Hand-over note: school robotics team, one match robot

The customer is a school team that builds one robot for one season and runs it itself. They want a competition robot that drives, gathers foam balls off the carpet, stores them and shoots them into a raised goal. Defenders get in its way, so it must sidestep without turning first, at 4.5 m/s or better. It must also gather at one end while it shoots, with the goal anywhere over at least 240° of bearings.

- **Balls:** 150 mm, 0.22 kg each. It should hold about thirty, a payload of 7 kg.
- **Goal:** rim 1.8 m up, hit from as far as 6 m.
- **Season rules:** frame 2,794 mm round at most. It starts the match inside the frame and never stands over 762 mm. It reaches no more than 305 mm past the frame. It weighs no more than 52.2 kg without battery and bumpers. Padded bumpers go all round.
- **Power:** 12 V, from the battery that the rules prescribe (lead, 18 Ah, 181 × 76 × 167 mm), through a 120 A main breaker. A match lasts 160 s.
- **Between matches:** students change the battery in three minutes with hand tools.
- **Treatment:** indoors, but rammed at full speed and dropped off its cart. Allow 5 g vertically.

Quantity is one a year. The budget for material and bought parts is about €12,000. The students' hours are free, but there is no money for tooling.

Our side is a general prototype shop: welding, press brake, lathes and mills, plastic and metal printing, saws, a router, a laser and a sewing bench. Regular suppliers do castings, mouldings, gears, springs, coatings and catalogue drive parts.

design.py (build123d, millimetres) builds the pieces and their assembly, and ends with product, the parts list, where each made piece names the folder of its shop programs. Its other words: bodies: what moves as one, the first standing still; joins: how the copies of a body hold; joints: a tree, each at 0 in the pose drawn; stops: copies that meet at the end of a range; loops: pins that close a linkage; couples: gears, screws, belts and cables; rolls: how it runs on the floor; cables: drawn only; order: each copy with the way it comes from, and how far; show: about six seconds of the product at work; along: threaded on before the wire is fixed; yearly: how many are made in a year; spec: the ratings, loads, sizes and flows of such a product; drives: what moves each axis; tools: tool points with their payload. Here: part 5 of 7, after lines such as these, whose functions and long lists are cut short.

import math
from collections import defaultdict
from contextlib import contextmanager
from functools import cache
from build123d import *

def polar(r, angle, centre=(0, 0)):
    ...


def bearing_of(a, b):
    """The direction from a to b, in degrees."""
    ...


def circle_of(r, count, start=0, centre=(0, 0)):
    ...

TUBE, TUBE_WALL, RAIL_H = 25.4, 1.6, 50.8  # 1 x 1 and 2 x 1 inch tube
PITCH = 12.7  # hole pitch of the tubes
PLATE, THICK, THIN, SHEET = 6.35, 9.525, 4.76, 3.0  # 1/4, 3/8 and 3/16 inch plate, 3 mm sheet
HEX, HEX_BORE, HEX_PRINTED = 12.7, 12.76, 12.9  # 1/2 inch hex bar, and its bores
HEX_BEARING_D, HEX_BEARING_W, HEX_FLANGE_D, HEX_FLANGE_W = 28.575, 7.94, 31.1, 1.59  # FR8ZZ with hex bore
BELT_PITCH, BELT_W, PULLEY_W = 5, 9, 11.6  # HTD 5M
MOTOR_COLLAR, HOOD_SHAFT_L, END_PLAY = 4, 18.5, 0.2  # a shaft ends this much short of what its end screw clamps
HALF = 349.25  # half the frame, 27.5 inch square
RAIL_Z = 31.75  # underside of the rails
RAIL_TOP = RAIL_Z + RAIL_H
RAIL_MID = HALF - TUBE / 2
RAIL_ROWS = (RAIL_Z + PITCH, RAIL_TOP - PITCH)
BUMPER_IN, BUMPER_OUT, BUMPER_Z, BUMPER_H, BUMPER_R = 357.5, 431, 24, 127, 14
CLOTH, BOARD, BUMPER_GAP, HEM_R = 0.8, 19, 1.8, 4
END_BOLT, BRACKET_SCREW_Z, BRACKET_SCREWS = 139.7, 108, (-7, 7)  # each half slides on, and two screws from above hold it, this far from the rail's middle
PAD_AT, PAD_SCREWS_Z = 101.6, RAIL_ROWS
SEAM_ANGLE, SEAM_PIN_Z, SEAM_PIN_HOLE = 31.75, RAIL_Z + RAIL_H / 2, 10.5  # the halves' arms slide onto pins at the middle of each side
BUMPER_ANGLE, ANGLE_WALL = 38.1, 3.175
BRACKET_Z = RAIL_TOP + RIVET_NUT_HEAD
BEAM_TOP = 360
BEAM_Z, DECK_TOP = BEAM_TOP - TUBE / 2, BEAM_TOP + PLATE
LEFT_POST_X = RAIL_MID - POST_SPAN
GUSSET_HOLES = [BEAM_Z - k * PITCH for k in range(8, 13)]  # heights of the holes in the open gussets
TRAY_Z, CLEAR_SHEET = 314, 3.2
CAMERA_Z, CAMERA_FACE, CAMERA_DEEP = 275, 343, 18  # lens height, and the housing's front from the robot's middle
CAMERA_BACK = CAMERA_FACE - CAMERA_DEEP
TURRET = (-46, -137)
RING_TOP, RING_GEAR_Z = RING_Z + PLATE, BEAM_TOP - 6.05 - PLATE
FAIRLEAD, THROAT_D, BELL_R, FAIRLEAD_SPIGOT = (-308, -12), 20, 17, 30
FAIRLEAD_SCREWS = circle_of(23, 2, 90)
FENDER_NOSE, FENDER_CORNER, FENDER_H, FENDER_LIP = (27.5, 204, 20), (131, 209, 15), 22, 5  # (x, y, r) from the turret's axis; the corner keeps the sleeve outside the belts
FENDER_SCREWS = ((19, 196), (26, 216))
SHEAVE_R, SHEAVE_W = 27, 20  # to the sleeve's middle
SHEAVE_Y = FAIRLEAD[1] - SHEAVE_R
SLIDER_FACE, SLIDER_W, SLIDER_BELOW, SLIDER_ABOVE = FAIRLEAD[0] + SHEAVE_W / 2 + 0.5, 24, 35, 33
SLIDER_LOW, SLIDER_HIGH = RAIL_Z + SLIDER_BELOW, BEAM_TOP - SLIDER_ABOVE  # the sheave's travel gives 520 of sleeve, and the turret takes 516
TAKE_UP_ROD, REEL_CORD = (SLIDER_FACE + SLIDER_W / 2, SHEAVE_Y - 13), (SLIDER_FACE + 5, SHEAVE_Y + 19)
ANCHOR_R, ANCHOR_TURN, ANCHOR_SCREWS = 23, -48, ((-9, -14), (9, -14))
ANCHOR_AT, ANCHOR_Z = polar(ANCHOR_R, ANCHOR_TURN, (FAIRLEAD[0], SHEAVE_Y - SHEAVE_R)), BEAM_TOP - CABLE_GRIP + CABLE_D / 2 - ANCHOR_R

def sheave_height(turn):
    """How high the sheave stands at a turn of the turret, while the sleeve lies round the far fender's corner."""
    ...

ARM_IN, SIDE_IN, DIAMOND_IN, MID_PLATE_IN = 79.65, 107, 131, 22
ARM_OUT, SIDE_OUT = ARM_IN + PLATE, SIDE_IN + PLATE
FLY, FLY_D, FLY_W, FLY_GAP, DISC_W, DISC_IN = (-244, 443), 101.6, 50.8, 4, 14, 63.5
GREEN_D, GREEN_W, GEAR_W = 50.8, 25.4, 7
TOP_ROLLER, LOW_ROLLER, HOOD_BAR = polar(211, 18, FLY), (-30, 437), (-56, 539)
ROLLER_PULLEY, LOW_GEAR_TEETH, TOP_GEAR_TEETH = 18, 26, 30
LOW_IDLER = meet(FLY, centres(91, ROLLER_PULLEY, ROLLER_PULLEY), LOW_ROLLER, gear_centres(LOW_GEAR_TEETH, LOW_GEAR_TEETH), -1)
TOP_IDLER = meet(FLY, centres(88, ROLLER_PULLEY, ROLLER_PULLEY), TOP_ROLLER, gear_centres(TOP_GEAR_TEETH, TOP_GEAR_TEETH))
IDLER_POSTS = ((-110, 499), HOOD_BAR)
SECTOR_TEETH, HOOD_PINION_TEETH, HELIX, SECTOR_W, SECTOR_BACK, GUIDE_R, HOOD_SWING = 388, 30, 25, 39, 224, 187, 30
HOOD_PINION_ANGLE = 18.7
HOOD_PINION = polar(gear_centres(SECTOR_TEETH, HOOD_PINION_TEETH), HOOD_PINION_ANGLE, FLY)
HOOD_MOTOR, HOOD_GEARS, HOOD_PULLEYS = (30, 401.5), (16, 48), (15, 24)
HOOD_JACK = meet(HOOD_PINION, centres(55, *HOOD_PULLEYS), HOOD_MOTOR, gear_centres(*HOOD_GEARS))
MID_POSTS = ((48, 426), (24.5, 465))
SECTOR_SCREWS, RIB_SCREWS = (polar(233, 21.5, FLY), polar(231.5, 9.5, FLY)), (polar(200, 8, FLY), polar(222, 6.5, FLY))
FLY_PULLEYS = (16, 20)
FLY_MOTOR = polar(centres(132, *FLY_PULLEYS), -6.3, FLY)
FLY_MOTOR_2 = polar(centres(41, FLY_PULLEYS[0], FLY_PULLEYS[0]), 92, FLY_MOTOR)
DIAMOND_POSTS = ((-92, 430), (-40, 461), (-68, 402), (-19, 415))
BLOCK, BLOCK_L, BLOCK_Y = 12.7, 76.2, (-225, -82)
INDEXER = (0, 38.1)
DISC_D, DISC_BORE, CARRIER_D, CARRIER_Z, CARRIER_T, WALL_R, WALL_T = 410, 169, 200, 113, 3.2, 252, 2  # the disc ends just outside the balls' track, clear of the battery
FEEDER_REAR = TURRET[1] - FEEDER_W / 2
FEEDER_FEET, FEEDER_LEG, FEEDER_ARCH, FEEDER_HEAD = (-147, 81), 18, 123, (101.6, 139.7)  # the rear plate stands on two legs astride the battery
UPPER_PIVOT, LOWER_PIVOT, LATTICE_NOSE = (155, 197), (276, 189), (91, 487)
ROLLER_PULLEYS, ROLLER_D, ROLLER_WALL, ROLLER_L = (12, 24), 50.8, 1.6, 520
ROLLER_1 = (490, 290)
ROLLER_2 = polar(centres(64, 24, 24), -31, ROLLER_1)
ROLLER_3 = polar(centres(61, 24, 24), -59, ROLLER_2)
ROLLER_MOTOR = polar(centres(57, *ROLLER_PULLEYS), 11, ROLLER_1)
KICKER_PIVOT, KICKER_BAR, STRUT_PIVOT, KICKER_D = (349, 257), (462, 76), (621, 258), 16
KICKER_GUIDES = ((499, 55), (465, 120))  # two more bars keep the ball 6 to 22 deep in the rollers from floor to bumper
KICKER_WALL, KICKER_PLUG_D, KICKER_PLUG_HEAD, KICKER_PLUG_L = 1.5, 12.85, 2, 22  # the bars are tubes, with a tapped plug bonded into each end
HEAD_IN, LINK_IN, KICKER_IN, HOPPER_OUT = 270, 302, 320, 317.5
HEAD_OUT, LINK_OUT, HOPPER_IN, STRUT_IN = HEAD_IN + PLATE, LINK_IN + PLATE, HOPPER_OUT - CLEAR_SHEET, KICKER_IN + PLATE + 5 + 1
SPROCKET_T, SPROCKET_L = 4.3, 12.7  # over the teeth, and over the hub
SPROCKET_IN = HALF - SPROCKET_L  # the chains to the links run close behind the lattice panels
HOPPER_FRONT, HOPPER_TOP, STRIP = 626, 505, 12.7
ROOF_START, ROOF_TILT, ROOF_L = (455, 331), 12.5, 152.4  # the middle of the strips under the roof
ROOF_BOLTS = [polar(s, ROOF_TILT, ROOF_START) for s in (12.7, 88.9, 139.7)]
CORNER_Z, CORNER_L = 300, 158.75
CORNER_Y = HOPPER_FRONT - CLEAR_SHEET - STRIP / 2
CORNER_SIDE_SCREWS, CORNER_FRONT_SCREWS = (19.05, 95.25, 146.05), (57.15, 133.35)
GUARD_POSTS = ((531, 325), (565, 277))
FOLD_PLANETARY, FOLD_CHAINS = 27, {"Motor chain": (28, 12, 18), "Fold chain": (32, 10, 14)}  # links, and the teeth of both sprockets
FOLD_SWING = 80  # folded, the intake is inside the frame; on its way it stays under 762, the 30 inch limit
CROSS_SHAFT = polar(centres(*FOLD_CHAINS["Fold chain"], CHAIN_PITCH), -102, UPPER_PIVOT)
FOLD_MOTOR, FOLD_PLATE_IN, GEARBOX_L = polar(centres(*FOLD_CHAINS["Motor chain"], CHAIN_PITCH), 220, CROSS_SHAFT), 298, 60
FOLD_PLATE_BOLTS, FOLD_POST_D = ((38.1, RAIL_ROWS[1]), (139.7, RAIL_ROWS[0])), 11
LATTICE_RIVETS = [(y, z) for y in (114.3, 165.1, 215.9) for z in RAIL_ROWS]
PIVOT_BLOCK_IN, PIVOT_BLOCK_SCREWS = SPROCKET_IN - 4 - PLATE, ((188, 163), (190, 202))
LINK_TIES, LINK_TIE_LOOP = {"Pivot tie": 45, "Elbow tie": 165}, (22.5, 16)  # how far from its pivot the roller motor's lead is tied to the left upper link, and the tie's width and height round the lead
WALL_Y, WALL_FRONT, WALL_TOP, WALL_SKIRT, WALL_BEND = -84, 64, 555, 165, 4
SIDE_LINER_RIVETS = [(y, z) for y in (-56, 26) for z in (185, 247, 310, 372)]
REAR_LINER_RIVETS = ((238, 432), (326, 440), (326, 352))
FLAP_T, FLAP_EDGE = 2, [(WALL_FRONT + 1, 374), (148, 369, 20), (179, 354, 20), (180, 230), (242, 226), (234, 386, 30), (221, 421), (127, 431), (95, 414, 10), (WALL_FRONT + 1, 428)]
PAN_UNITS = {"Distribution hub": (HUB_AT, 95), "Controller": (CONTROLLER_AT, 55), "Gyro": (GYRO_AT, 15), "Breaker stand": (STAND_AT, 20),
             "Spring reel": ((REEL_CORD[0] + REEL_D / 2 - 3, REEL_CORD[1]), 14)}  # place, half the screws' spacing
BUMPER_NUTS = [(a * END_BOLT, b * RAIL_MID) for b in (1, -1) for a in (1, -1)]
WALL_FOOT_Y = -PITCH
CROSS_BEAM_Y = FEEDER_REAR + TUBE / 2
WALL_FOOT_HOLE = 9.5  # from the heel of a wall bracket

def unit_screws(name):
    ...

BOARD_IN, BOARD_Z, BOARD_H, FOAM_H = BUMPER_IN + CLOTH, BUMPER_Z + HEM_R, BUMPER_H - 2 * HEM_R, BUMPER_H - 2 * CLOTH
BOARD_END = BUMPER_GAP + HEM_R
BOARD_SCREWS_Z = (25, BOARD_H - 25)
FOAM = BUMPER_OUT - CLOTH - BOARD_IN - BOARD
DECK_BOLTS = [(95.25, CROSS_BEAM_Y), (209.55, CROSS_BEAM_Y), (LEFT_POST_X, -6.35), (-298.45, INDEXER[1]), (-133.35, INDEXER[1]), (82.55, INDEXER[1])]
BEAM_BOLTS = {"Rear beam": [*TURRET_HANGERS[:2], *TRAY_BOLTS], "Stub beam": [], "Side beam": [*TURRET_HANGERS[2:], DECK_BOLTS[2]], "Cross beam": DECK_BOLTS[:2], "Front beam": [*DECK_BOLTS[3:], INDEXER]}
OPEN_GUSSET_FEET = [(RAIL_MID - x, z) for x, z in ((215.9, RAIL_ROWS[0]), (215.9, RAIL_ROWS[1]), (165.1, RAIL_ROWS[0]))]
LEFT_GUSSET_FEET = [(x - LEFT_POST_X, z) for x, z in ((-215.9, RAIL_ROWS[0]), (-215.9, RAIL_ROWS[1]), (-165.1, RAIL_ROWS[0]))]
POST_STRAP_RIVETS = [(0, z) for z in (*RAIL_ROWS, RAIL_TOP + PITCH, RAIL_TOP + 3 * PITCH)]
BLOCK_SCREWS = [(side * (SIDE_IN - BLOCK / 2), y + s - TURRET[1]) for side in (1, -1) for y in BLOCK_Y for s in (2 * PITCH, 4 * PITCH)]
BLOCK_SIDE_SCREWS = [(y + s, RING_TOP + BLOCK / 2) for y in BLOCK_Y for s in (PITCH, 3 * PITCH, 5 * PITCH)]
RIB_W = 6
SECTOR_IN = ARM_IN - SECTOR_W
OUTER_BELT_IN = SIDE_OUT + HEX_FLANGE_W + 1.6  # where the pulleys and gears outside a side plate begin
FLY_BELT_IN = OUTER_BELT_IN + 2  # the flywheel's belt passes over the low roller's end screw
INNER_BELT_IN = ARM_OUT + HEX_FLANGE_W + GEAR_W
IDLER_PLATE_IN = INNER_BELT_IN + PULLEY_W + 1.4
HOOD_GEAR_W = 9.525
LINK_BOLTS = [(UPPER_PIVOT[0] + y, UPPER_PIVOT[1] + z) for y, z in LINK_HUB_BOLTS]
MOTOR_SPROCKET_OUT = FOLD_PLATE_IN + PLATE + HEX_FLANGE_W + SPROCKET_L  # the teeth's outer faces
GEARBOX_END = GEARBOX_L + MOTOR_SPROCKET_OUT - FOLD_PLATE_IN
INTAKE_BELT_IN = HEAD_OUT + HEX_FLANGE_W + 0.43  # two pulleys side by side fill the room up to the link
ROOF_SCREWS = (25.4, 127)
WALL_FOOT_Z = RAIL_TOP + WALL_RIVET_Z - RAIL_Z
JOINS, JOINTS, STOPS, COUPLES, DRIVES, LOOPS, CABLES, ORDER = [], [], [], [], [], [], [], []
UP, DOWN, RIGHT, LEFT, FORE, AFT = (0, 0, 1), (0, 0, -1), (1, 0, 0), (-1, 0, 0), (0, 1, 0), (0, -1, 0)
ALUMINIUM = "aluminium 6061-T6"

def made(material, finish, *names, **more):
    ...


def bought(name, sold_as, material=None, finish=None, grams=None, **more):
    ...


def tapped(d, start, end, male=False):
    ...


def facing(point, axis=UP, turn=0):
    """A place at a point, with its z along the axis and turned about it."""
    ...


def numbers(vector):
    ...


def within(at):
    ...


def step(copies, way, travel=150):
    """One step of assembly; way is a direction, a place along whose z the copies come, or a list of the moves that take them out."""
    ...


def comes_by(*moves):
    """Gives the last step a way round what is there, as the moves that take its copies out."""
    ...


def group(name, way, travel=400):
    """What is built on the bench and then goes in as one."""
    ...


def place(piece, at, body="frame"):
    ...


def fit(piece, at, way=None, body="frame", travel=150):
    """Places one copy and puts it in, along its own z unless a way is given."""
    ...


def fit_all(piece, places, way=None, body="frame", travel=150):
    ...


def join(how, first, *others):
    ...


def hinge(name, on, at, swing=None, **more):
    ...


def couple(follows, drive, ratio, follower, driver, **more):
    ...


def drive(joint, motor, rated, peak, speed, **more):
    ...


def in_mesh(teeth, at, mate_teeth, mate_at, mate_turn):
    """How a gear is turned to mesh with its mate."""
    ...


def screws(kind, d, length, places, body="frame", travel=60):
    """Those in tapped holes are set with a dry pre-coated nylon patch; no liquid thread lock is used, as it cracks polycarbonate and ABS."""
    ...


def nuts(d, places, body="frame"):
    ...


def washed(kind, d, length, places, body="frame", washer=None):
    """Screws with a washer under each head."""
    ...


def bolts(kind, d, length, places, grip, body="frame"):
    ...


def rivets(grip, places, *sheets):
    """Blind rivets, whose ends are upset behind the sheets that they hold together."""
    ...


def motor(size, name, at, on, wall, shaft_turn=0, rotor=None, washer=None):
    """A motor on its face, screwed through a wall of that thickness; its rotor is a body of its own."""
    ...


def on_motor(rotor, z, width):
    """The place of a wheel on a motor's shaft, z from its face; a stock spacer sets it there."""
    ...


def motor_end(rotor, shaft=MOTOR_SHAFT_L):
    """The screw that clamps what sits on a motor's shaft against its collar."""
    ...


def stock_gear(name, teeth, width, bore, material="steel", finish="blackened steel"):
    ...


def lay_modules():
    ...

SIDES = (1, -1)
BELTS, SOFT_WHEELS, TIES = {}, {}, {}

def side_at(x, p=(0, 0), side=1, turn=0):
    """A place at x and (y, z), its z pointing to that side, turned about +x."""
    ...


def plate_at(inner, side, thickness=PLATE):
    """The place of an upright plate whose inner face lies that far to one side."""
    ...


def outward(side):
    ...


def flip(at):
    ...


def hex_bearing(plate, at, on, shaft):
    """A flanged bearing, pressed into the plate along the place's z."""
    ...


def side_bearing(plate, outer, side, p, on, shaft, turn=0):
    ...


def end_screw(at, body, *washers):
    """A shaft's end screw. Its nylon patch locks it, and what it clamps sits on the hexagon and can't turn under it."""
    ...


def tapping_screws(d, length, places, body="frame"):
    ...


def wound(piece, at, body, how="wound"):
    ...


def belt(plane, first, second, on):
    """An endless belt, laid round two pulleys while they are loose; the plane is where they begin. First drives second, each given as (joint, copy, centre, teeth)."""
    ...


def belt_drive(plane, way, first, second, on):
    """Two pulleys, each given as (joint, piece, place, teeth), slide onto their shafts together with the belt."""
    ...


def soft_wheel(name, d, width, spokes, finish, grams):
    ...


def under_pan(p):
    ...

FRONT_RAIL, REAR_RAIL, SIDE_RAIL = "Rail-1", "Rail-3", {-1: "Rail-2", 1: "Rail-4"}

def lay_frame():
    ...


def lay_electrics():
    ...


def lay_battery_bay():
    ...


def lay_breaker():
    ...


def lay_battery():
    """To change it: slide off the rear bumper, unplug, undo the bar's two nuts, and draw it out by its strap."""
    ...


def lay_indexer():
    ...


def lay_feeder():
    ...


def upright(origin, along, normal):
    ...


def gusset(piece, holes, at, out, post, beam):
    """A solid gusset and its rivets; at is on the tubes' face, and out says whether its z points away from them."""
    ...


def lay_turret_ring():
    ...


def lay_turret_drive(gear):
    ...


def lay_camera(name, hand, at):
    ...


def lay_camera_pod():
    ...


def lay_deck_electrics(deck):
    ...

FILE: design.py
ON_POST = [(0, z) for z in GUSSET_HOLES[::2]]


def foot_gusset(piece, at, out, post, rail=None, on_rail=()):
    plate = fit(piece, at, at if out else flip(at), travel=40)
    for p in [*ON_POST, *on_rail]:
        rivets(PLATE + TUBE_WALL, [at * Pos(*p, PLATE) if out else flip(at * Pos(*p))], plate, rail if p in on_rail else post)


def lay_deck():
    with group("deck", UP, 500):
        deck, gear = lay_turret_ring()
        fit("Fairlead", Pos(*FAIRLEAD, BEAM_TOP))
        tapping_screws(3.5, 13, [facing((FAIRLEAD[0] + x, FAIRLEAD[1] + y, BEAM_TOP), DOWN) for x, y in FAIRLEAD_SCREWS])
        for piece, origin, turn in (("Rear beam", (LEFT_POST_X + TUBE / 2, -RAIL_MID), 0), ("Stub beam", (RAIL_MID, TUBE - HALF), 90), ("Side beam", (LEFT_POST_X, TUBE - HALF), 90),
                                    ("Cross beam", (HALF, CROSS_BEAM_Y), 180), ("Front beam", (-HALF, INDEXER[1]), 0)):
            if BEAM_BOLTS[piece]:
                with group(piece.lower(), DOWN, 150):
                    fit(piece, Pos(*origin, BEAM_Z) * Rot(Z=turn))
                    fit_all("Beam sleeve", [Pos(*p, BEAM_TOP - TUBE + TUBE_WALL) for p in BEAM_BOLTS[piece]])
            else:
                fit(piece, Pos(*origin, BEAM_Z) * Rot(Z=turn), DOWN)
        fit("Deck strap", Pos(Z=DECK_TOP))
        bolts("Cap", 5, 40, [Pos(*p, DECK_TOP) for p in DECK_BOLTS if p != DECK_BOLTS[1]], PLATE + TUBE)
        bolts("Cap", 5, 45, [Pos(*DECK_BOLTS[1], DECK_TOP + THIN)], THIN + PLATE + TUBE)
        right, left = fit_all("Rear post", [upright((x, -RAIL_MID, BEAM_TOP), DOWN, RIGHT) for x in (RAIL_MID, LEFT_POST_X)], DOWN)
        front = fit("Front post", upright((-RAIL_MID, INDEXER[1], RAIL_TOP), UP, RIGHT), DOWN)
        lay_deck_electrics(deck)
        long, short = ((0, -4), (0, 0), (2, 0), (5, 0)), ((0, 0), (0, -4), (2, 0), (4, 0))
        lay_camera("Rear", -1, facing((HALF - TUBE, -CAMERA_BACK, CAMERA_Z), AFT))
        gusset("Long gusset", long[1:], upright((RAIL_MID, -HALF, BEAM_Z), LEFT, FORE), False, right, "Rear beam-1")  # the side camera's bolt takes its lowest hole
        lay_camera("Side", 1, facing((CAMERA_BACK, TUBE - HALF, CAMERA_Z), RIGHT))
        lay_camera_pod()
        gusset("Long gusset", long, upright((LEFT_POST_X, -HALF, BEAM_Z), RIGHT, AFT), True, left, "Rear beam-1")
        gusset("Short gusset", short, upright((HALF, -RAIL_MID, BEAM_Z), FORE, RIGHT), True, right, "Stub beam-1")
        gusset("Short gusset", short, upright((LEFT_POST_X - TUBE / 2, -RAIL_MID, BEAM_Z), FORE, RIGHT), False, left, "Side beam-1")
        gusset("Short gusset", ((0, -2), (0, -4), (2, 0), (4, 0)), upright((-RAIL_MID, INDEXER[1] - TUBE / 2, BEAM_Z), RIGHT, AFT), True, front, "Front beam-1")
        lay_turret_drive(gear)
        foot_gusset("Inner left gusset", upright((LEFT_POST_X, TUBE + PLATE - HALF, 0), RIGHT, AFT), False, left)
    screws("Cap", 5, 40, [Pos(*INDEXER, DECK_TOP)])
    rivets(PLATE + TUBE_WALL, [facing((x, FEEDER_REAR - PLATE, BEAM_Z), AFT) for x in FEEDER_HEAD], "Rear feeder plate-1", "Cross beam-1")
    strap = fit("Post strap", side_at(-HALF - SHEET, (INDEXER[1], 0)), LEFT, travel=30)
    for _, z in POST_STRAP_RIVETS:
        rivets(SHEET + TUBE_WALL, [side_at(-HALF - SHEET, (INDEXER[1], z), -1)], strap, front if z > RAIL_TOP else SIDE_RAIL[-1])
    foot_gusset("Open gusset", upright((RAIL_MID, -HALF - PLATE, 0), LEFT, FORE), False, right, REAR_RAIL, OPEN_GUSSET_FEET)
    foot_gusset("Open gusset", upright((HALF, -RAIL_MID, 0), FORE, RIGHT), True, right, SIDE_RAIL[1], OPEN_GUSSET_FEET)
    foot_gusset("Outer left gusset", upright((LEFT_POST_X, -HALF, 0), RIGHT, AFT), True, left, REAR_RAIL, LEFT_GUSSET_FEET)


# ---- The turret's cable way
made(ALUMINIUM, "aluminium", "Takeup rod", "Sheave sleeve")
made("PETG", "black plastic", "Cable fender", "Fairlead", "Cable anchor", "Takeup slider", "Takeup sheave")
bought("Spring reel", "retractor reel with constant-force spring, 30 N, 400 of steel cord", "PA6", "black plastic", 70, threads=[tapped(5, (s * PAN_UNITS["Spring reel"][1], 0, 0), (s * PAN_UNITS["Spring reel"][1], 0, 10)) for s in SIDES])
SHEAVE_Z = sheave_height(0)

def lay_take_up():
    fit("Spring reel", Pos(*PAN_UNITS["Spring reel"][0], RAIL_Z), [[0, 0, 55], [-150, 0, 0]])
    screws("Button", 5, 10, [under_pan(p) for p in unit_screws("Spring reel")])
    axle = side_at(FAIRLEAD[0], (SHEAVE_Y, SHEAVE_Z))
    with group("take-up", UP):
        fit("Takeup rod", Pos(*TAKE_UP_ROD, RAIL_Z))
        slider = fit("Takeup slider", Pos(Z=SHEAVE_Z), UP, "take-up", 250)
        fit("Sheave sleeve", axle * Pos(Z=-SHEAVE_W / 2 - 0.5), LEFT, "take-up")
        fit("Takeup sheave", axle, LEFT, "sheave")
        washed("Button", 5, 55, [flip(axle * Pos(Z=-SHEAVE_W / 2 - 0.5))], "take-up", "End washer")
        nuts(5, [side_at(SLIDER_FACE + SLIDER_W, (SHEAVE_Y, SHEAVE_Z))], "take-up")
    screws("Button", 5, 12, [under_pan(TAKE_UP_ROD)])
    travel = [SLIDER_LOW - SHEAVE_Z, SLIDER_HIGH - SHEAVE_Z]
    JOINTS.append({"name": "take-up", "type": "slide", "on": "frame", "moves": "take-up", "at": [*TAKE_UP_ROD, SHEAVE_Z], "axis": UP, "range": travel, "holds_by": "load"})  # it hangs in the sleeve, and the reel draws it down
    STOPS.extend({"joint": "take-up", "at": end, "between": [slider, stop]} for end, stop in zip(travel, ("Belly pan-1", "Deck-1")))
    hinge("sheave", "take-up", axle)


def lay_cable_grips():
    screws("Button", 5, 16, [Pos(*TAKE_UP_ROD, DECK_TOP)])
    with within(Pos(*ANCHOR_AT) * Rot(Z=ANCHOR_TURN)):
        fit("Cable anchor", facing((0, 0, ANCHOR_Z), AFT), [[0, 0, -20], [-20, -40, 0], [-100, 0, 0]])
        tapping_screws(4.2, 19, [Pos(*p, DECK_TOP) for p in ANCHOR_SCREWS])
    with within(Pos(*TURRET, RING_TOP + FENDER_H / 2)):
        fit_all("Cable fender", [Rot(Y=turn) for turn in (0, 180)], UP, "turret")
        washed("Button", 4, 30, [Pos(side * x, y, FENDER_H / 2) for x, y in FENDER_SCREWS for side in SIDES], "turret", "Thick washer")  # it keeps their tips inside the ring plate


# ---- Shooter
made(ALUMINIUM, "aluminium", "Near plate", "Far plate", "Shooter block", "Diamond plate", "Mid plate", "Mid post", "Near arm", "Far arm", "Idler plate", "Idler post", "Hood bar", "Flywheel shaft", "Top roller shaft",
     "Top idler shaft", "Low roller shaft", "Low idler shaft", "Hood pinion shaft", "Hood jack shaft")
made("brass C360", "brass", "Brass disc")
made("acetal (POM)", "black plastic", "Diamond post", "Hood rib")
made("PETG", "white plastic", "Near sector", "Far sector")
made("PETG", "#1e78d2 plastic", "Near pinion", "Far pinion", "Top roller spacer", "Pinion middle spacer", "Hood pinion pulley")
made("PETG", "black plastic", "Disc spacer", "Flywheel spacer", "Low roller spacer", "Long roller spacer", "Low gear spacer", "Pinion end spacer", "Flywheel pulley", "Roller drive pulley", "Idler pulley", "Hood jack pulley")
soft_wheel("Wide flywheel", FLY_D, FLY_W, 6, "black rubber", 210)
soft_wheel("Green wheel", GREEN_D, GREEN_W, 8, "#4c7a2e rubber", 35)
stock_gear("Low gear", LOW_GEAR_TEETH, GEAR_W, "hex")
stock_gear("Top gear", TOP_GEAR_TEETH, GEAR_W, "hex")
stock_gear("Hood gear", HOOD_GEARS[1], HOOD_GEAR_W, "hex", "aluminium 7075", "black anodised aluminium")
stock_gear("Pinion 16", HOOD_GEARS[0], 9, "motor")
ARM_BEARING, SIDE_BEARING = ARM_OUT + HEX_FLANGE_W, SIDE_OUT + HEX_FLANGE_W  # the outer faces of the bearings


def thread_on(p, start, body, turn, *stack, way=RIGHT):
    """Pieces, each with its length, slid one after the other onto a shaft along x."""
    names = []
    for piece, length in stack:
        names.append(fit(piece, side_at(start, p, 1, turn), way, body, 300))
        start += length
    return names


def lay_hood():
    """The hood with the flywheel in it; gives the near sector."""
    top_turn = in_mesh(TOP_GEAR_TEETH, TOP_ROLLER, TOP_GEAR_TEETH, TOP_IDLER, 0)
    far = fit("Far arm", plate_at(ARM_IN, -1), RIGHT, "hood")
    for p, body, turn in ((FLY, "flywheel", 0), (TOP_ROLLER, "top roller", top_turn), (TOP_IDLER, "top idler", 0)):
        side_bearing(far, ARM_OUT, -1, p, "hood", body, turn)
    fit("Flywheel shaft", side_at(-FLY_BELT_IN - PULLEY_W, FLY), RIGHT, "flywheel", 300)
    half = [("Disc spacer", ARM_IN - DISC_IN - DISC_W), ("Brass disc", DISC_W), ("Flywheel spacer", DISC_IN - FLY_W - FLY_GAP / 2), ("Wide flywheel", FLY_W)]
    thread_on(FLY, -ARM_IN, "flywheel", 0, *half, ("Hex spacer 4", FLY_GAP), *half[::-1])
    fit("Top roller shaft", side_at(-INNER_BELT_IN, TOP_ROLLER, 1, top_turn), RIGHT, "top roller", 300)
    fit("Top idler shaft", side_at(-IDLER_PLATE_IN - PLATE - HEX_FLANGE_W, TOP_IDLER), RIGHT, "top idler")
    end_screw(side_at(-ARM_IN, TOP_IDLER), "top idler")
    sectors = {}
    for side, name in ((-1, "Far"), (1, "Near")):
        with group(f"{name} sector", RIGHT):
            sectors[side] = fit(f"{name} sector", plate_at(SECTOR_IN, side, SECTOR_W) * Pos(*FLY), RIGHT, "hood")
            fit("Hood rib", plate_at(SECTOR_IN - RIB_W, side, RIB_W) * Pos(*FLY), outward(-side), "hood")
            tapping_screws(4.2, 19, [side_at(side * (SECTOR_IN - RIB_W), p, -side) for p in RIB_SCREWS], "hood")
        if side < 0:
            thread_on(TOP_ROLLER, -ARM_IN, "top roller", top_turn, ("Top roller spacer", ARM_IN - GREEN_W), *[("Green wheel", GREEN_W)] * 2, ("Top roller spacer", 0))
    fit("Hood bar", side_at(-ARM_IN, HOOD_BAR), RIGHT, "hood")
    near = fit("Near arm", plate_at(ARM_IN, 1), RIGHT, "hood")
    for p, body, turn in ((FLY, "flywheel", 0), (TOP_ROLLER, "top roller", top_turn)):
        side_bearing(near, ARM_OUT, 1, p, "hood", body, turn)
    for side in SIDES:
        tapping_screws(4.2, 19, [side_at(side * ARM_OUT, p, side) for p in SECTOR_SCREWS], "hood")
    screws("Cap", 5, 16, [side_at(ARM_OUT, HOOD_BAR)], "hood")
    gears = [fit("Top gear", side_at(-INNER_BELT_IN, p, 1, turn), LEFT, body) for p, body, turn in ((TOP_ROLLER, "top roller", top_turn), (TOP_IDLER, "top idler", 0))]
    end_screw(side_at(-INNER_BELT_IN, TOP_ROLLER, -1), "top roller")
    end_screw(side_at(ARM_BEARING, TOP_ROLLER), "top roller")
    belt_in, outside = -INNER_BELT_IN - PULLEY_W, IDLER_PLATE_IN + PLATE
    belt_drive(side_at(belt_in), LEFT, ("flywheel", "Roller drive pulley", side_at(belt_in, FLY), ROLLER_PULLEY), ("top idler", "Idler pulley", side_at(belt_in, TOP_IDLER), ROLLER_PULLEY), "hood")
    fit("Shaft shim", side_at(belt_in, TOP_IDLER, -1), LEFT, "top idler")
    fit_all("Idler post", [side_at(-ARM_OUT, p, -1) for p in IDLER_POSTS], LEFT, "hood")
    with group("idler plate", LEFT, 60):
        side_bearing(fit("Idler plate", plate_at(IDLER_PLATE_IN, -1), LEFT, "hood"), outside, -1, TOP_IDLER, "hood", "top idler")
    screws("Cap", 5, 35, [side_at(-outside, IDLER_POSTS[0], -1)], "hood")
    screws("Cap", 5, 45, [side_at(-outside, HOOD_BAR, -1)], "hood")
    end_screw(side_at(-outside - HEX_FLANGE_W, TOP_IDLER, -1), "top idler")
    hinge("flywheel", "turret", side_at(0, FLY))
    hinge("hood", "turret", side_at(0, FLY), (0, HOOD_SWING))
    hinge("top idler", "hood", side_at(-ARM_OUT, TOP_IDLER))
    hinge("top roller", "hood", side_at(0, TOP_ROLLER))
    couple("top roller", "top idler", -1, *gears)
    return sectors[1]


def lay_shooter():
    low_turn = in_mesh(LOW_GEAR_TEETH, LOW_ROLLER, LOW_GEAR_TEETH, LOW_IDLER, 0)
    pinion_turn = in_mesh(HOOD_PINION_TEETH, HOOD_PINION, SECTOR_TEETH, FLY, HOOD_PINION_ANGLE)
    motor_turn = in_mesh(HOOD_GEARS[0], HOOD_MOTOR, HOOD_GEARS[1], HOOD_JACK, 0)
    fit_all("Shooter block", [Pos(side * (SIDE_IN - BLOCK / 2), y, RING_TOP + BLOCK / 2) * Rot(Z=90) for side in SIDES for y in BLOCK_Y], UP, "turret")
    screws("Button", 5, 18, [Pos(x, y + TURRET[1], RING_TOP + BLOCK) for x, y in BLOCK_SCREWS], "turret")  # they end inside the ring plate, which sweeps over the deck's screw heads
    with group("shooter", UP):
        far = fit("Far plate", plate_at(SIDE_IN, -1), RIGHT, "turret")
        for p, body, turn in ((FLY, "flywheel", 0), (LOW_ROLLER, "low roller", low_turn), (HOOD_PINION, "hood pinion", pinion_turn)):
            side_bearing(far, SIDE_OUT, -1, p, "turret", body, turn)
        motors = [motor("Big", body, side_at(-SIDE_IN, p, -1), "turret", PLATE) for p, body in ((FLY_MOTOR, "flywheel rotor"), (FLY_MOTOR_2, "second flywheel rotor"))]
        with group("hood", RIGHT):
            sector = lay_hood()
        thread_on(LOW_ROLLER, -SIDE_IN, "low roller", low_turn, ("Low roller spacer", SIDE_IN - GREEN_W), *[("Green wheel", GREEN_W)] * 2, way=(0, -0.28, -0.96))
        fit("Low roller shaft", side_at(-SIDE_BEARING, LOW_ROLLER, 1, low_turn), RIGHT, "low roller", 300)
        fit("Long roller spacer", side_at(GREEN_W, LOW_ROLLER, 1, low_turn), RIGHT, "low roller")
        radial = (0, *polar(1, 40))
        pinions = thread_on(HOOD_PINION, -SIDE_IN, "hood pinion", pinion_turn, ("Pinion end spacer", SIDE_IN - ARM_IN), ("Far pinion", SECTOR_W), ("Pinion middle spacer", 2 * SECTOR_IN), ("Near pinion", 0), way=radial)
        fit("Hood pinion shaft", side_at(-SIDE_BEARING, HOOD_PINION, 1, pinion_turn), RIGHT, "hood pinion", 300)
        belt_out = INNER_BELT_IN + PULLEY_W
        with group("low belt", RIGHT):
            fit("Low idler shaft", side_at(INNER_BELT_IN, LOW_IDLER), LEFT, "low idler")
            idler = fit("Idler pulley", side_at(INNER_BELT_IN, LOW_IDLER), LEFT, "low idler")
            end_screw(side_at(INNER_BELT_IN, LOW_IDLER, -1), "low idler")
            driver = fit("Roller drive pulley", side_at(belt_out, FLY, -1), RIGHT, "flywheel")
            belt(side_at(INNER_BELT_IN), ("flywheel", driver, FLY, ROLLER_PULLEY), ("low idler", idler, LOW_IDLER, ROLLER_PULLEY), "turret")
        with group("hood belt", RIGHT):
            mid = fit("Mid plate", side_at(MID_PLATE_IN), LEFT, "turret")
            hex_bearing(mid, side_at(MID_PLATE_IN, HOOD_JACK), "turret", "hood jack")
            fit("Hood jack shaft", side_at(MID_PLATE_IN - HEX_FLANGE_W, HOOD_JACK), RIGHT, "hood jack")
            end_screw(side_at(MID_PLATE_IN - HEX_FLANGE_W, HOOD_JACK, -1), "hood jack")
            belt_drive(side_at(INNER_BELT_IN), RIGHT, ("hood pinion", "Hood pinion pulley", side_at(belt_out, HOOD_PINION, -1, pinion_turn), HOOD_PULLEYS[1]),
                       ("hood jack", "Hood jack pulley", side_at(belt_out, HOOD_JACK, -1), HOOD_PULLEYS[0]), "turret")
            fit_all("Mid post", [side_at(MID_PLATE_IN + PLATE, p) for p in MID_POSTS], RIGHT, "turret")
            screws("Button", 5, 16, [side_at(MID_PLATE_IN, p, -1) for p in MID_POSTS], "turret")
        with group("near plate", RIGHT):
            near = fit("Near plate", plate_at(SIDE_IN, 1), RIGHT, "turret")
            for p, body, turn in ((FLY, "flywheel", 0), (LOW_IDLER, "low idler", 0), (HOOD_PINION, "hood pinion", pinion_turn), (HOOD_JACK, "hood jack", 0)):
                side_bearing(near, SIDE_OUT, 1, p, "turret", body, turn)
            hood_motor = motor("Small", "hood rotor", side_at(SIDE_IN, HOOD_MOTOR), "turret", PLATE, motor_turn, "Short")
        screws("Button", 5, 16, [side_at(SIDE_OUT, p) for p in MID_POSTS], "turret")
        low_gears = [thread_on(p, SIDE_BEARING, body, turn, ("Low gear", GEAR_W), ("Low gear spacer", 0))[0] for p, body, turn in ((LOW_ROLLER, "low roller", low_turn), (LOW_IDLER, "low idler", 0))]
        fit_all("Diamond post", [side_at(SIDE_OUT, p) for p in DIAMOND_POSTS], RIGHT, "turret")
        diamond = fit("Diamond plate", side_at(DIAMOND_IN), RIGHT, "turret")
        screws("Button", 5, 30, [side_at(DIAMOND_IN + PLATE, p) for p in DIAMOND_POSTS], "turret")
        for p, body, turn in ((LOW_ROLLER, "low roller", low_turn), (LOW_IDLER, "low idler", 0)):
            side_bearing(diamond, DIAMOND_IN + PLATE, 1, p, "turret", body, turn)
            end_screw(side_at(DIAMOND_IN + PLATE + HEX_FLANGE_W, p), body)
        hood_gear = fit("Hood gear", side_at(OUTER_BELT_IN, HOOD_JACK), RIGHT, "hood jack")
        hood_pinion = fit("Pinion 16", on_motor("hood rotor", OUTER_BELT_IN - SIDE_IN, 9), RIGHT, "hood rotor")
        motor_end("hood rotor", HOOD_SHAFT_L)
        end_screw(side_at(OUTER_BELT_IN + HOOD_GEAR_W, HOOD_JACK), "hood jack", "Gear washer")
        outer = -FLY_BELT_IN - PULLEY_W
        motor_pulley = lambda rotor, row: (rotor, "Motor pulley 16", on_motor(rotor, FLY_BELT_IN - SIDE_IN + row * PULLEY_W, PULLEY_W), FLY_PULLEYS[0])
        belt_drive(side_at(outer), LEFT, ("flywheel", "Flywheel pulley", side_at(outer, FLY), FLY_PULLEYS[1]), motor_pulley("flywheel rotor", 0), "turret")
        belt_drive(side_at(outer - PULLEY_W), LEFT, motor_pulley("flywheel rotor", 1), motor_pulley("second flywheel rotor", 1), "turret")
        motor_end("flywheel rotor")
        motor_end("second flywheel rotor")
        for x, p, side, body in ((outer, FLY, -1, "flywheel"), (SIDE_BEARING, FLY, 1, "flywheel"), (-SIDE_BEARING, LOW_ROLLER, -1, "low roller"), (SIDE_BEARING, HOOD_PINION, 1, "hood pinion"), (-SIDE_BEARING, HOOD_PINION, -1, "hood pinion")):
            end_screw(side_at(x, p, side), body)
    for side in SIDES:
        screws("Button", 5, 16, [side_at(side * SIDE_OUT, p, side) for p in BLOCK_SIDE_SCREWS], "turret", 25)
    for body, p in (("low idler", LOW_IDLER), ("low roller", LOW_ROLLER), ("hood pinion", HOOD_PINION), ("hood jack", HOOD_JACK)):
        hinge(body, "turret", side_at(SIDE_IN, p))
    couple("low roller", "low idler", -1, *low_gears)
    couple("hood pinion", "hood", -SECTOR_TEETH / HOOD_PINION_TEETH, pinions[3], sector)
    couple("hood rotor", "hood jack", -HOOD_GEARS[1] / HOOD_GEARS[0], hood_pinion, hood_gear)
    drive("flywheel", motors[0], 1.9, 3.7, 28800)  # the torque is that of both motors, which a belt couples; one is named
    drive("hood", hood_motor, 14, 28, 300)


# ---- Intake and hopper
made(ALUMINIUM, "aluminium", "Lattice panel", "Pivot block", "Pivot post", "Kicker bar", "Kicker plug", "Lower pivot spacer", "Fold plate", "Fold plate post", "Long roller shaft", "Short roller shaft", "Roof strip", "Corner strip",
     "Head spacer", "Link hub", "Pivot sleeve", "Kicker pivot spacer", "Strut inner spacer", "Strut outer spacer")
made("stainless steel 303", "stainless steel", "Pivot shaft", "Cross shaft")
made("PC", "clear", "Kicker arm", "Kicker strut", "Head plate", "Roof", "Hopper side", "Hopper front", "Fixed wall")
made("PC", "#b4b4b8 plastic", "Upper link", "Lower link")
made("PC", "black plastic", "Belt guard", "Roller tube")
made("ABS", "#1c1c1e plastic", "Wall liner")
made("ABS", "white plastic", "Hopper flap")
made("PETG", "black plastic", "Roller hub", "Roller pulley", "Roller spacer", "Pivot spacer", "Cross shaft spacer")
for name, (links, *pair) in FOLD_CHAINS.items():
    bought(name, f"roller chain ANSI 35, {links} links with joining link", "steel", "blackened steel", 3 * links)
    for teeth in pair:
        bought(f"Sprocket {teeth}", f"hub sprocket ANSI 35, {teeth} teeth, 1/2 inch hex bore", "steel", "blackened steel")
bought("Hex collar", "shaft collar, 1/2 inch hex bore", "steel", "blackened steel", threads=[tapped(4, (0, 9.3, 4), (0, HEX / 2, 4))])
bought("Set screw", "ISO4026 M4x4", finish="blackened steel")
bought("Pivot bush", "flanged plain bush 8 x 10 x 6.35, plastic", "acetal", "white plastic")
bought("Cable clip", "self-adhesive cable clip 15 x 15", "PA6", "black plastic")
bought("Joint tape", "cloth tape 48 wide", "fabric", "grey plastic", flexible=True)
for part, material, finish, grams, threads in (("case", "aluminium", "black anodised aluminium", 270, [tapped(4, (s * 15.5, 0, GEARBOX_L), (s * 15.5, 0, GEARBOX_L - 10)) for s in SIDES]),
                                               ("input", "steel", "blackened steel", 40, None), ("output", "steel", "blackened steel", 45, [tapped(5, (0, 0, GEARBOX_END), (0, 0, GEARBOX_END - 14))])):
    bought(f"Gearbox {part}", f"planetary gearbox {FOLD_PLANETARY} to 1, 1/2 inch hex output", material, finish, grams, threads=threads)
UPPER, LOWER, STRUT = {1: "intake", -1: "left upper link"}, {1: "right lower link", -1: "left lower link"}, {1: "right strut", -1: "left strut"}
ROLLERS = (("intake rollers", ROLLER_1), ("middle roller", ROLLER_2), ("lead roller", ROLLER_3))


def collar(at, shaft):
    fit("Hex collar", at, None, shaft, 700)
    fit("Set screw", at * facing((0, HEX / 2 + 4, 4), FORE), None, shaft, 20)


def chain(name, plane, small, large):
    """A roller chain round two sprockets whose teeth begin at the plane; it is closed with a joining link"""
    return wound(name, plane * Pos(*small) * Rot(Z=bearing_of(small, large)), "frame")


def lay_fold_drive():
    """The cross shaft with its gearmotor; gives the sprockets at its ends."""
    shaft, (_, first, second) = "cross shaft", FOLD_CHAINS["Motor chain"]
    fit_all("Fold plate post", [side_at(FOLD_PLATE_IN + PLATE, p) for p in FOLD_PLATE_BOLTS], LEFT, travel=55)
    with group("fold drive", UP):
        plate = fit("Fold plate", side_at(FOLD_PLATE_IN))
        side_bearing(plate, FOLD_PLATE_IN + PLATE, 1, CROSS_SHAFT, "frame", shaft)
        fit("Cross shaft", side_at(-HALF - PLATE, CROSS_SHAFT), RIGHT, shaft, 750)
        collar(side_at(FOLD_PLATE_IN, CROSS_SHAFT, -1), shaft)
        collar(side_at(8 - SPROCKET_IN, CROSS_SHAFT, -1), shaft)
        at = side_at(FOLD_PLATE_IN - GEARBOX_L, FOLD_MOTOR, 1, 143)
        with group("gearmotor", LEFT):
            gearbox = [place("Gearbox case", at), place("Gearbox input", at * Pos(Z=5), "fold rotor"), place("Gearbox output", at * Rot(Z=-143), "fold output")]
            step(gearbox, RIGHT)
            pair = motor("Big", "fold rotor", at, "frame", THIN)
        screws("Button", 4, 12, [side_at(FOLD_PLATE_IN + PLATE, p) for p in circle_of(15.5, 2, 143, FOLD_MOTOR)])
        small = fit(f"Sprocket {first}", side_at(MOTOR_SPROCKET_OUT, FOLD_MOTOR, -1), RIGHT, "fold output")
        large = fit(f"Sprocket {second}", side_at(MOTOR_SPROCKET_OUT, CROSS_SHAFT, -1), RIGHT, shaft)
        end_screw(side_at(MOTOR_SPROCKET_OUT, FOLD_MOTOR), "fold output", "Gear washer")
        couple("fold output", shaft, None, small, large, belt=chain("Motor chain", side_at(MOTOR_SPROCKET_OUT - SPROCKET_T), FOLD_MOTOR, CROSS_SHAFT))
        fit("Cross shaft spacer", side_at(MOTOR_SPROCKET_OUT, CROSS_SHAFT), None, shaft)
        sprockets = {side: fit(f"Sprocket {FOLD_CHAINS['Fold chain'][1]}", side_at(side * SPROCKET_IN, CROSS_SHAFT, side), None, shaft) for side in SIDES}
    screws("Cap", 5, 50, [side_at(HALF, p) for p in FOLD_PLATE_BOLTS], travel=80)
    join("press", gearbox[1], pair[1])
    hinge(shaft, "frame", side_at(0, CROSS_SHAFT))
    hinge("fold output", "frame", side_at(FOLD_PLATE_IN, FOLD_MOTOR))
    couple("fold rotor", "fold output", FOLD_PLANETARY, gearbox[1], gearbox[2], unit=True)
    drive("intake", pair, 38, 75, 600)
    return sprockets


def bush(plate, x, p, side, body):
    """A bush with its flange on the face at x, pushed in toward that side."""
    join("press", plate, fit("Pivot bush", side_at(x, p, side), outward(-side), body, 20))


def lay_head():
    for k, (body, p) in enumerate(ROLLERS):
        tube = fit("Roller tube", side_at(-ROLLER_L / 2, p), FORE, body)
        join("glue", tube, *[fit("Roller hub", side_at(side * (ROLLER_L / 2 - 16), p, side), None, body) for side in SIDES])
        fit("Short roller shaft" if k == 2 else "Long roller shaft", side_at(-(HEAD_OUT if k == 2 else LINK_OUT) - HEX_FLANGE_W, p), RIGHT, body, 650)
    for side in SIDES:
        with group(f"head plate {side}", outward(side)):
            plate = fit("Head plate", plate_at(HEAD_IN, side), RIGHT, "head")
            for body, p in ROLLERS:
                side_bearing(plate, HEAD_OUT, side, p, "head", body)
            if side > 0:
                pair = motor("Big", "roller rotor", side_at(HEAD_IN, ROLLER_MOTOR, 1, 101), "head", PLATE, washer="End washer")
    wheel = lambda k, row: (ROLLERS[k][0], "Roller pulley", side_at(INTAKE_BELT_IN + row * PULLEY_W, ROLLERS[k][1]), ROLLER_PULLEYS[1])
    small = ("roller rotor", "Motor pulley 12", on_motor("roller rotor", INTAKE_BELT_IN - HEAD_IN, PULLEY_W), ROLLER_PULLEYS[0])
    for row, first, second in ((0, wheel(0, 0), small), (0, wheel(1, 0), wheel(2, 0)), (1, wheel(0, 1), wheel(1, 1))):
        belt_drive(side_at(INTAKE_BELT_IN + row * PULLEY_W), RIGHT, first, second, "head")
    motor_end("roller rotor")
    end_screw(side_at(INTAKE_BELT_IN + PULLEY_W, ROLLER_3), "lead roller")
    end_screw(side_at(-HEAD_OUT - HEX_FLANGE_W, ROLLER_3, -1), "lead roller")
    fit_all("Head spacer", [side_at(HEAD_OUT, p) for p in GUARD_POSTS], RIGHT, "head")
    fit("Belt guard", side_at(HOPPER_IN - STRIP), RIGHT, "head")
    bolts("Cap", 4, 45, [side_at(HOPPER_IN - STRIP + THIN, p) for p in GUARD_POSTS], HOPPER_IN - STRIP + THIN - HEAD_IN, "head")
    comes_by((-90, 0, 0), (0, 0, 200))  # the nuts come down past the motor's end
    for body, p in ROLLERS:
        hinge(body, "head", side_at(0, p))
        if p != ROLLER_3:
            fit("Roller spacer", side_at(-HEAD_OUT - HEX_FLANGE_W, p, -1), LEFT, body)
    drive("intake rollers", pair, 1.5, 3, 18000)


def lay_moving_hopper():
    roof = Pos(0, *ROOF_START) * Rot(X=ROOF_TILT)
    for side in SIDES:
        x = side * (HOPPER_IN - STRIP / 2)
        fit_all("Head spacer", [side_at(side * HEAD_OUT, p, side) for p in ROOF_BOLTS], None, "head")
        fit("Strut inner spacer", side_at(side * HEAD_OUT, STRUT_PIVOT, side), None, "head")
        fit("Washer M6", side_at(side * HEAD_IN, STRUT_PIVOT, -side), None, "head", 20)
        screws("Button", 6, 20, [side_at(side * (HEAD_IN - 1.6), STRUT_PIVOT, -side)], "head")
        fit("Roof strip", roof * Pos(X=x) * Rot(Z=90), outward(side), "head")
        fit("Corner strip", upright((x, CORNER_Y, CORNER_Z), UP, FORE), outward(side), "head")
        fit("Hopper side", plate_at(HOPPER_IN, side, CLEAR_SHEET), outward(side), "head")
        bolts("Cap", 4, 55, [side_at(side * HOPPER_OUT, p, side) for p in ROOF_BOLTS], HOPPER_OUT - HEAD_IN, "head")
        screws("Button", 4, 12, [side_at(side * HOPPER_OUT, (CORNER_Y, CORNER_Z + s), side) for s in CORNER_SIDE_SCREWS], "head")
    fit("Roof", roof * Pos(Z=STRIP / 2), UP, "head", 200)
    screws("Button", 4, 12, [roof * Pos(side * (HOPPER_IN - STRIP / 2), s, STRIP / 2 + PLATE) for side in SIDES for s in ROOF_SCREWS], "head", 20)
    fit("Hopper front", facing((0, HOPPER_FRONT, 0), AFT), FORE, "head")
    join("glue", "Hopper front-1", fit("Cable clip", facing((-126, HOPPER_FRONT - CLEAR_SHEET, 490), AFT), AFT, "head", 40))
    screws("Button", 4, 12, [facing((side * (HOPPER_IN - STRIP / 2), HOPPER_FRONT, CORNER_Z + s), FORE) for side in SIDES for s in CORNER_FRONT_SCREWS], "head")


def lay_fixed_wall():
    foot = Pos(HALF - CLEAR_SHEET, WALL_FOOT_Y, RAIL_TOP) * Rot(Z=180)
    bracket = fit("Wall bracket", foot, RIGHT)
    rivets(ANGLE_WALL + TUBE_WALL, [foot * Pos(WALL_FOOT_HOLE, 0, ANGLE_WALL)], bracket, SIDE_RAIL[1])
    with group("fixed wall", UP, 500):
        wall = fit("Fixed wall", Pos())
        liner = fit("Wall liner", Pos(), [[-15, 15, 0], [0, 200, 0]])
        rivets(CLEAR_SHEET + SHEET, [side_at(HALF, p) for p in SIDE_LINER_RIVETS], wall, liner)
        rivets(CLEAR_SHEET + SHEET, [facing((x, WALL_Y, z), AFT) for x, z in REAR_LINER_RIVETS], wall, liner)
    rivets(CLEAR_SHEET + ANGLE_WALL, [side_at(HALF, (WALL_FOOT_Y, WALL_FOOT_Z))], wall, bracket)
    return wall


def lay_lattice(wall):
    for side in SIDES[::-1]:
        way, upper = outward(side), UPPER[side]
        with group(f"lattice panel {side}", way, 150):
            panel = fit("Lattice panel", plate_at(HALF, side), way)
            fit_all("Pivot post", [side_at(side * HALF, p, -side) for p in PIVOT_BLOCK_SCREWS])
            with group(f"pivot block {side}", outward(-side), 60):
                side_bearing(fit("Pivot block", plate_at(PIVOT_BLOCK_IN, side), way), -PIVOT_BLOCK_IN, -side, UPPER_PIVOT, "frame", upper)
            washed("Button", 5, 30, [side_at(side * PIVOT_BLOCK_IN, p, -side) for p in PIVOT_BLOCK_SCREWS])
        rivets(PLATE + TUBE_WALL, [side_at(side * (HALF + PLATE), p, side) for p in LATTICE_RIVETS], panel, SIDE_RAIL[side])
        for p, body in ((UPPER_PIVOT, upper), (CROSS_SHAFT, "cross shaft")):
            side_bearing(panel, HALF + PLATE, side, p, "frame", body)
    bolts("Button", 4, 16, [side_at(HALF + PLATE, LATTICE_NOSE)], PLATE + CLEAR_SHEET)
    join("glue", panel, fit("Hopper flap", side_at(HALF - FLAP_T), LEFT, travel=60))  # double-sided tape
    join("glue", fit("Joint tape", Pos(Z=369), RIGHT), wall, panel)

def lay_intake(sprockets):
    with group("intake", UP, 600):
        lay_head()
        for side in SIDES:
            way, upper, lower = outward(side), UPPER[side], LOWER[side]
            with group(f"upper link {side}", way):
                link = fit("Upper link", plate_at(LINK_IN, side), way, upper)
                side_bearing(link, LINK_OUT, side, ROLLER_1, upper, ROLLERS[0][0])
                fit("Link hub", plate_at(LINK_OUT, side, THICK) * Pos(*UPPER_PIVOT), way, upper)
                washed("Button", 4, 16, [side_at(side * LINK_IN, p, -side) for p in LINK_BOLTS], upper)
            with group(f"lower link {side}", way):
                link = fit("Lower link", plate_at(LINK_IN, side), way, lower)
                side_bearing(link, LINK_OUT, side, ROLLER_2, lower, ROLLERS[1][0])
                bush(link, side * LINK_OUT, LOWER_PIVOT, -side, lower)
            for body, p in ROLLERS[:2]:
                end_screw(side_at(side * (LINK_OUT + HEX_FLANGE_W), p, side), body, "End washer", "Link washer")
        lay_moving_hopper()
    for side in SIDES:
        way, upper, lower, strut = outward(side), UPPER[side], LOWER[side], STRUT[side]
        large = fit(f"Sprocket {FOLD_CHAINS['Fold chain'][2]}", side_at(side * SPROCKET_IN, UPPER_PIVOT, side), [[0, 0, 60], [-side * 20, 0, 0], [0, 0, 400]], upper)
        fit("Hex spacer 4", side_at(side * (SPROCKET_IN - 4), UPPER_PIVOT, side), UP, upper, 400)
        fit("Pivot spacer", side_at(side * (LINK_OUT + THICK), UPPER_PIVOT, side), UP, upper, 400)
        fit("Pivot shaft", side_at(side * LINK_IN, UPPER_PIVOT, side), None, upper)
        past_floor = [[-side * 8.5, 0, 0], [0, 0, 400]]  # down the gap between the link and the hopper's floor
        fit("Pivot sleeve", side_at(side * LINK_IN, LOWER_PIVOT, side), past_floor)
        fit("Lower pivot spacer", side_at(side * (LINK_OUT + 1), LOWER_PIVOT, side), UP, travel=400)
        loop = chain("Fold chain", plate_at(SPROCKET_IN, side, SPROCKET_T), CROSS_SHAFT, UPPER_PIVOT)
        couple(*(("cross shaft", upper, None, sprockets[side], large) if side > 0 else (upper, "cross shaft", None, large, sprockets[side])), belt=loop)
        fit("Kicker pivot spacer", side_at(side * LINK_OUT, KICKER_PIVOT, side), None, upper)
        if side > 0:
            for k, p in enumerate((KICKER_BAR, *KICKER_GUIDES)):
                with group(f"kicker bar {k + 1}", DOWN, 15):
                    tube = fit("Kicker bar", side_at(KICKER_PLUG_HEAD - KICKER_IN, p), DOWN, "kicker", 15)
                    join("glue", tube, *[fit("Kicker plug", side_at(end * KICKER_IN, p, -end), outward(end), "kicker", 30) for end in SIDES])
        with group(f"kicker arm {side}", FORE):
            arm = fit("Kicker arm", plate_at(KICKER_IN, side), way, "kicker")
            bush(arm, side * KICKER_IN, KICKER_PIVOT, side, "kicker")
        washed("Button", 6, 20, [side_at(side * (KICKER_IN + PLATE), p, side) for p in KICKER_GUIDES], "kicker")
        fit("Strut spacer", side_at(side * (KICKER_IN + PLATE), KICKER_BAR, side), None, "kicker", 20)
        fit("Pivot sleeve", side_at(side * (KICKER_IN - 1), KICKER_PIVOT, side), None, upper)
        fit("Washer M6", side_at(side * (KICKER_IN + PLATE), KICKER_PIVOT, side), None, upper, 20)
        bolts("Button", 6, 35, [side_at(side * (KICKER_IN + PLATE + 1.6), KICKER_PIVOT, side)], KICKER_IN + PLATE + 1.6 - LINK_IN, upper)
        fit("Strut outer spacer", side_at(side * HOPPER_OUT, STRUT_PIVOT, side), None, "head")
        with group(f"strut {side}", way):
            plate = fit("Kicker strut", plate_at(STRUT_IN, side), way, strut)
            for p in (STRUT_PIVOT, KICKER_BAR):
                bush(plate, side * STRUT_IN, p, side, strut)
        for p, body in ((STRUT_PIVOT, "head"), (KICKER_BAR, "kicker")):
            fit("Pivot sleeve", side_at(side * (STRUT_IN - 1), p, side), None, body)
        fit("Pivot washer", side_at(side * (STRUT_IN + PLATE), STRUT_PIVOT, side), None, "head", 20)
        screws("Button", 6, 40, [side_at(side * (STRUT_IN + PLATE + 2), STRUT_PIVOT, side)], "head")
        fit("Washer M6", side_at(side * (STRUT_IN + PLATE), KICKER_BAR, side), None, "kicker", 20)
        screws("Button", 6, 30, [side_at(side * (STRUT_IN + PLATE + 1.6), KICKER_BAR, side)], "kicker")
        end_screw(side_at(side * (HALF + PLATE + HEX_FLANGE_W), UPPER_PIVOT, side), upper)
        end_screw(side_at(side * LINK_IN, UPPER_PIVOT, -side), upper, "Gear washer")
        fit("Pivot washer", side_at(side * (HALF + PLATE), LOWER_PIVOT, side), travel=20)
        fit("Washer M6", side_at(side * LINK_IN, LOWER_PIVOT, -side), [[-side * 3, 0, 0], [0, 0, 400]])
        bolts("Button", 6, 65, [side_at(side * (HALF + PLATE + 2), LOWER_PIVOT, side)], HALF + PLATE + 2 - LINK_IN + 1.6)
        comes_by((-side * 9, 0, 0), (0, 14, 0), (side * 8, 0, 0), (0, 0, 400))
        x = side * LINK_IN
        hinge(upper, "frame", side_at(x, UPPER_PIVOT), (0, FOLD_SWING) if side > 0 else None)  # without power it sinks half a degree onto the lower link's eye
        hinge(lower, "frame", side_at(x, LOWER_PIVOT))
        hinge(strut, "head", side_at(side * STRUT_IN, STRUT_PIVOT))
        LOOPS.append({"between": [lower, "middle roller"], "at": [x, *ROLLER_2], "axis": RIGHT})
        LOOPS.append({"between": [strut, "kicker"], "at": [side * STRUT_IN, *KICKER_BAR], "axis": RIGHT})
    hinge("head", "intake", side_at(LINK_IN, ROLLER_1))
    hinge("kicker", "intake", side_at(KICKER_IN, KICKER_PIVOT))


# ---- Bumpers
made("plywood", "plywood", "End board", "Side board")
made("PETG", "black plastic", "Bracket pad")
made("foam", "grey foam", "End foam", "Side foam")
made("fabric", "#0f6cb4 fabric", "Bumper cover", "Bumper undercloth")


def lay_bumpers():
    for turn in (0, 180):
        with within(Rot(Z=turn)):
            bracket = fit("Seam bracket", upright((HALF, -ANGLE_WALL / 2, SEAM_PIN_Z), FORE, RIGHT))
            rivets(ANGLE_WALL + TUBE_WALL, [side_at(HALF + ANGLE_WALL, (PITCH, z)) for z in RAIL_ROWS], bracket, SIDE_RAIL[-1 if turn else 1])
            pins = [facing((BOARD_IN + BOARD / 2, side * ANGLE_WALL / 2, SEAM_PIN_Z), (0, side, 0)) for side in SIDES]
            for at in pins:
                fit("Beam sleeve", at, travel=30)
            bolts("Cap", 5, 60, [pins[0] * Pos(Z=TUBE - TUBE_WALL)], 2 * (TUBE - TUBE_WALL) + ANGLE_WALL)
    for half, turn in (("rear", 0), ("front", 180)):
        with within(Rot(Z=turn)), group(f"{half} bumper", AFT, 450):
            end = fit("End board", facing((0, -BOARD_IN, BOARD_Z), AFT))
            boards = [fit("Side board", upright((BOARD_IN + BOARD if side > 0 else -BOARD_IN, 0, BOARD_Z), AFT, LEFT), FORE) for side in SIDES]
            tapping_screws(4.2, 38, [facing((side * (BOARD_IN + BOARD / 2), -BOARD_IN - BOARD, BOARD_Z + z), AFT) for side in SIDES for z in BOARD_SCREWS_Z])
            middle, z = BOARD_IN + BOARD + FOAM / 2, BUMPER_Z + BUMPER_H / 2
            join("glue", end, fit("End foam", facing((BUMPER_R - BUMPER_OUT, -middle, z), RIGHT), AFT))
            for side, board in zip(SIDES, boards):
                join("glue", board, fit("Side foam", facing((side * middle, -BOARD_END, z), AFT), outward(side)))
            under, cover = fit("Bumper undercloth", Pos(), DOWN), fit("Bumper cover", Pos(), UP)
            join("sew", cover, under)
            join("glue", cover, end, *boards)  # the cloth is stapled to the boards
            for side in SIDES:
                fit("Bumper bracket", Pos(side * END_BOLT, -BUMPER_IN, BRACKET_Z) * Rot(Z=90), FORE)
                tapping_screws(4.2, 19, [facing((side * END_BOLT + s, ANGLE_WALL - BUMPER_IN, BRACKET_SCREW_Z), FORE) for s in BRACKET_SCREWS])
                fit("Bracket pad", facing((side * PAD_AT, -BUMPER_IN, sum(PAD_SCREWS_Z) / 2), FORE))
                tapping_screws(4.2, 19, [facing((side * PAD_AT, 4 - BUMPER_IN, z), FORE) for z in PAD_SCREWS_Z])
    screws("Cap", 5, 16, [Pos(*p, BRACKET_Z + ANGLE_WALL) for p in BUMPER_NUTS[:2]], travel=150)
    screws("Cap", 5, 16, [Pos(*p, BRACKET_Z + ANGLE_WALL) for p in BUMPER_NUTS[2:]])
    comes_by((0, 0, 85), (0, -200, 0))


def lay_ties():
    for name, size, finish in (("Red beam tie", (39.4, TUBE + PLATE), "#e8484c plastic"), ("Post tie", (TUBE, TUBE), "#e8484c plastic")):
        TIES[name] = size
        bought(name, "cable tie 4.8 x 200, nylon", "PA6", finish, 1.2, flexible=True)
    join("tie", wound("Red beam tie", side_at(24, (19.7 - HALF, BEAM_Z + PLATE / 2)), "frame", "tied"), "Rear beam-1")
    join("tie", wound("Post tie", Pos(-RAIL_MID, INDEXER[1], 180), "frame", "tied"), "Front post-1")  # holds the roller motor's lead
    join("glue", "Indexer wall-1", fit("Cable clip", Pos(*INDEXER) * Rot(Z=-21) * side_at(WALL_R + WALL_T, (0, 222), 1, 45), None, travel=20))
    join("tie", wound("Post tie", Pos(LEFT_POST_X, -RAIL_MID, 262) * Rot(Z=90), "frame", "tied"), "Rear post-2")
    for name, station in LINK_TIES.items():
        bought(name, "cable tie 4.8 x 200, nylon", "PA6", "black plastic", 1.2, flexible=True)
        at = Pos(-LINK_OUT, *UPPER_PIVOT) * Rot(X=bearing_of(UPPER_PIVOT, ROLLER_1)) * Pos(Y=station) * Rot(X=90)
        join("tie", wound(name, at, UPPER[-1], "tied"), "Upper link-2")


lay_frame()
lay_modules()
lay_electrics()
fold_sprockets = lay_fold_drive()
lay_battery_bay()
lay_indexer()
lay_feeder()
lay_breaker()
lay_take_up()
lay_deck()
lay_cable_grips()
with within(Pos(X=TURRET[0])):
    lay_shooter()
lay_lattice(lay_fixed_wall())
lay_battery()
lay_bumpers()
lay_intake(fold_sprockets)
lay_ties()


# ---- Cables. A way is a list of corners, with the name of a body before those that move with it
RED, BLACK, YELLOW, GREY = "#c0281e rubber", "black rubber", "#d8c83a rubber", "#77787a rubber"


def along(way, radius):
    """(body, point, heading) along a way, its corners rounded as widely as their legs allow, up to that radius or to a corner's own fourth number."""
    body, corners = "frame", []
    for item in way:
        if isinstance(item, str):
            body = item
        else:
            x, y, z, r, *_ = *item, radius
            corners.append((body, Vector(x, y, z), r))
    first, last = corners[1][1] - corners[0][1], corners[-1][1] - corners[-2][1]
    points = [(*corners[0][:2], first.normalized())]
    for k, (body, corner, r) in enumerate(corners[1:-1], 1):
        before, after = corner - corners[k - 1][1], corners[k + 1][1] - corner
        a, b, half = before.normalized(), after.normalized(), math.radians(before.get_angle(after)) / 2
        leg = min(before.length / (1 if k == 1 else 2), after.length / (1 if k == len(corners) - 2 else 2), r * math.tan(half))
        arc = [(corner - a * leg, a), *[(corner + (b - a).normalized() * leg * math.tan(half / 2), (a + b).normalized())] * (half > 0.4), (corner + b * leg, b)]
        for point, heading in arc:
            if (point - points[-1][1]).length > 2 and (point - corners[-1][1]).length > 2:
                points.append((body, point, heading))
    return points + [(*corners[-1][:2], last.normalized())]


def strand(d, finish, points):
    CABLES.append({"d": d, "finish": finish, "through": [[body, [round(v, 2) for v in point], numbers(heading)] for body, point, heading in points]})
    return points


def cable(d, finish, way, radius=40):
    return strand(d, finish, along(way, radius))


def lead(way, wire=4.5, third=3, radius=40):
    """A red and a black wire side by side, and the CAN pairs or a signal wire beside them."""
    points, across = along(way, radius), [Vector(1, 2, 3)]
    for _, _, heading in points:
        across.append((across[-1] - heading * across[-1].dot(heading)).normalized())
    for d, finish, turn in ((wire, RED, 180), (wire, BLACK, 60), (third, YELLOW, -60))[:3 if third else 2]:
        strand(d, finish, [(body, point + side.rotate(Axis((0, 0, 0), heading), turn) * 0.58 * wire, heading) for (body, point, heading), side in zip(points, across[1:])])
    return points
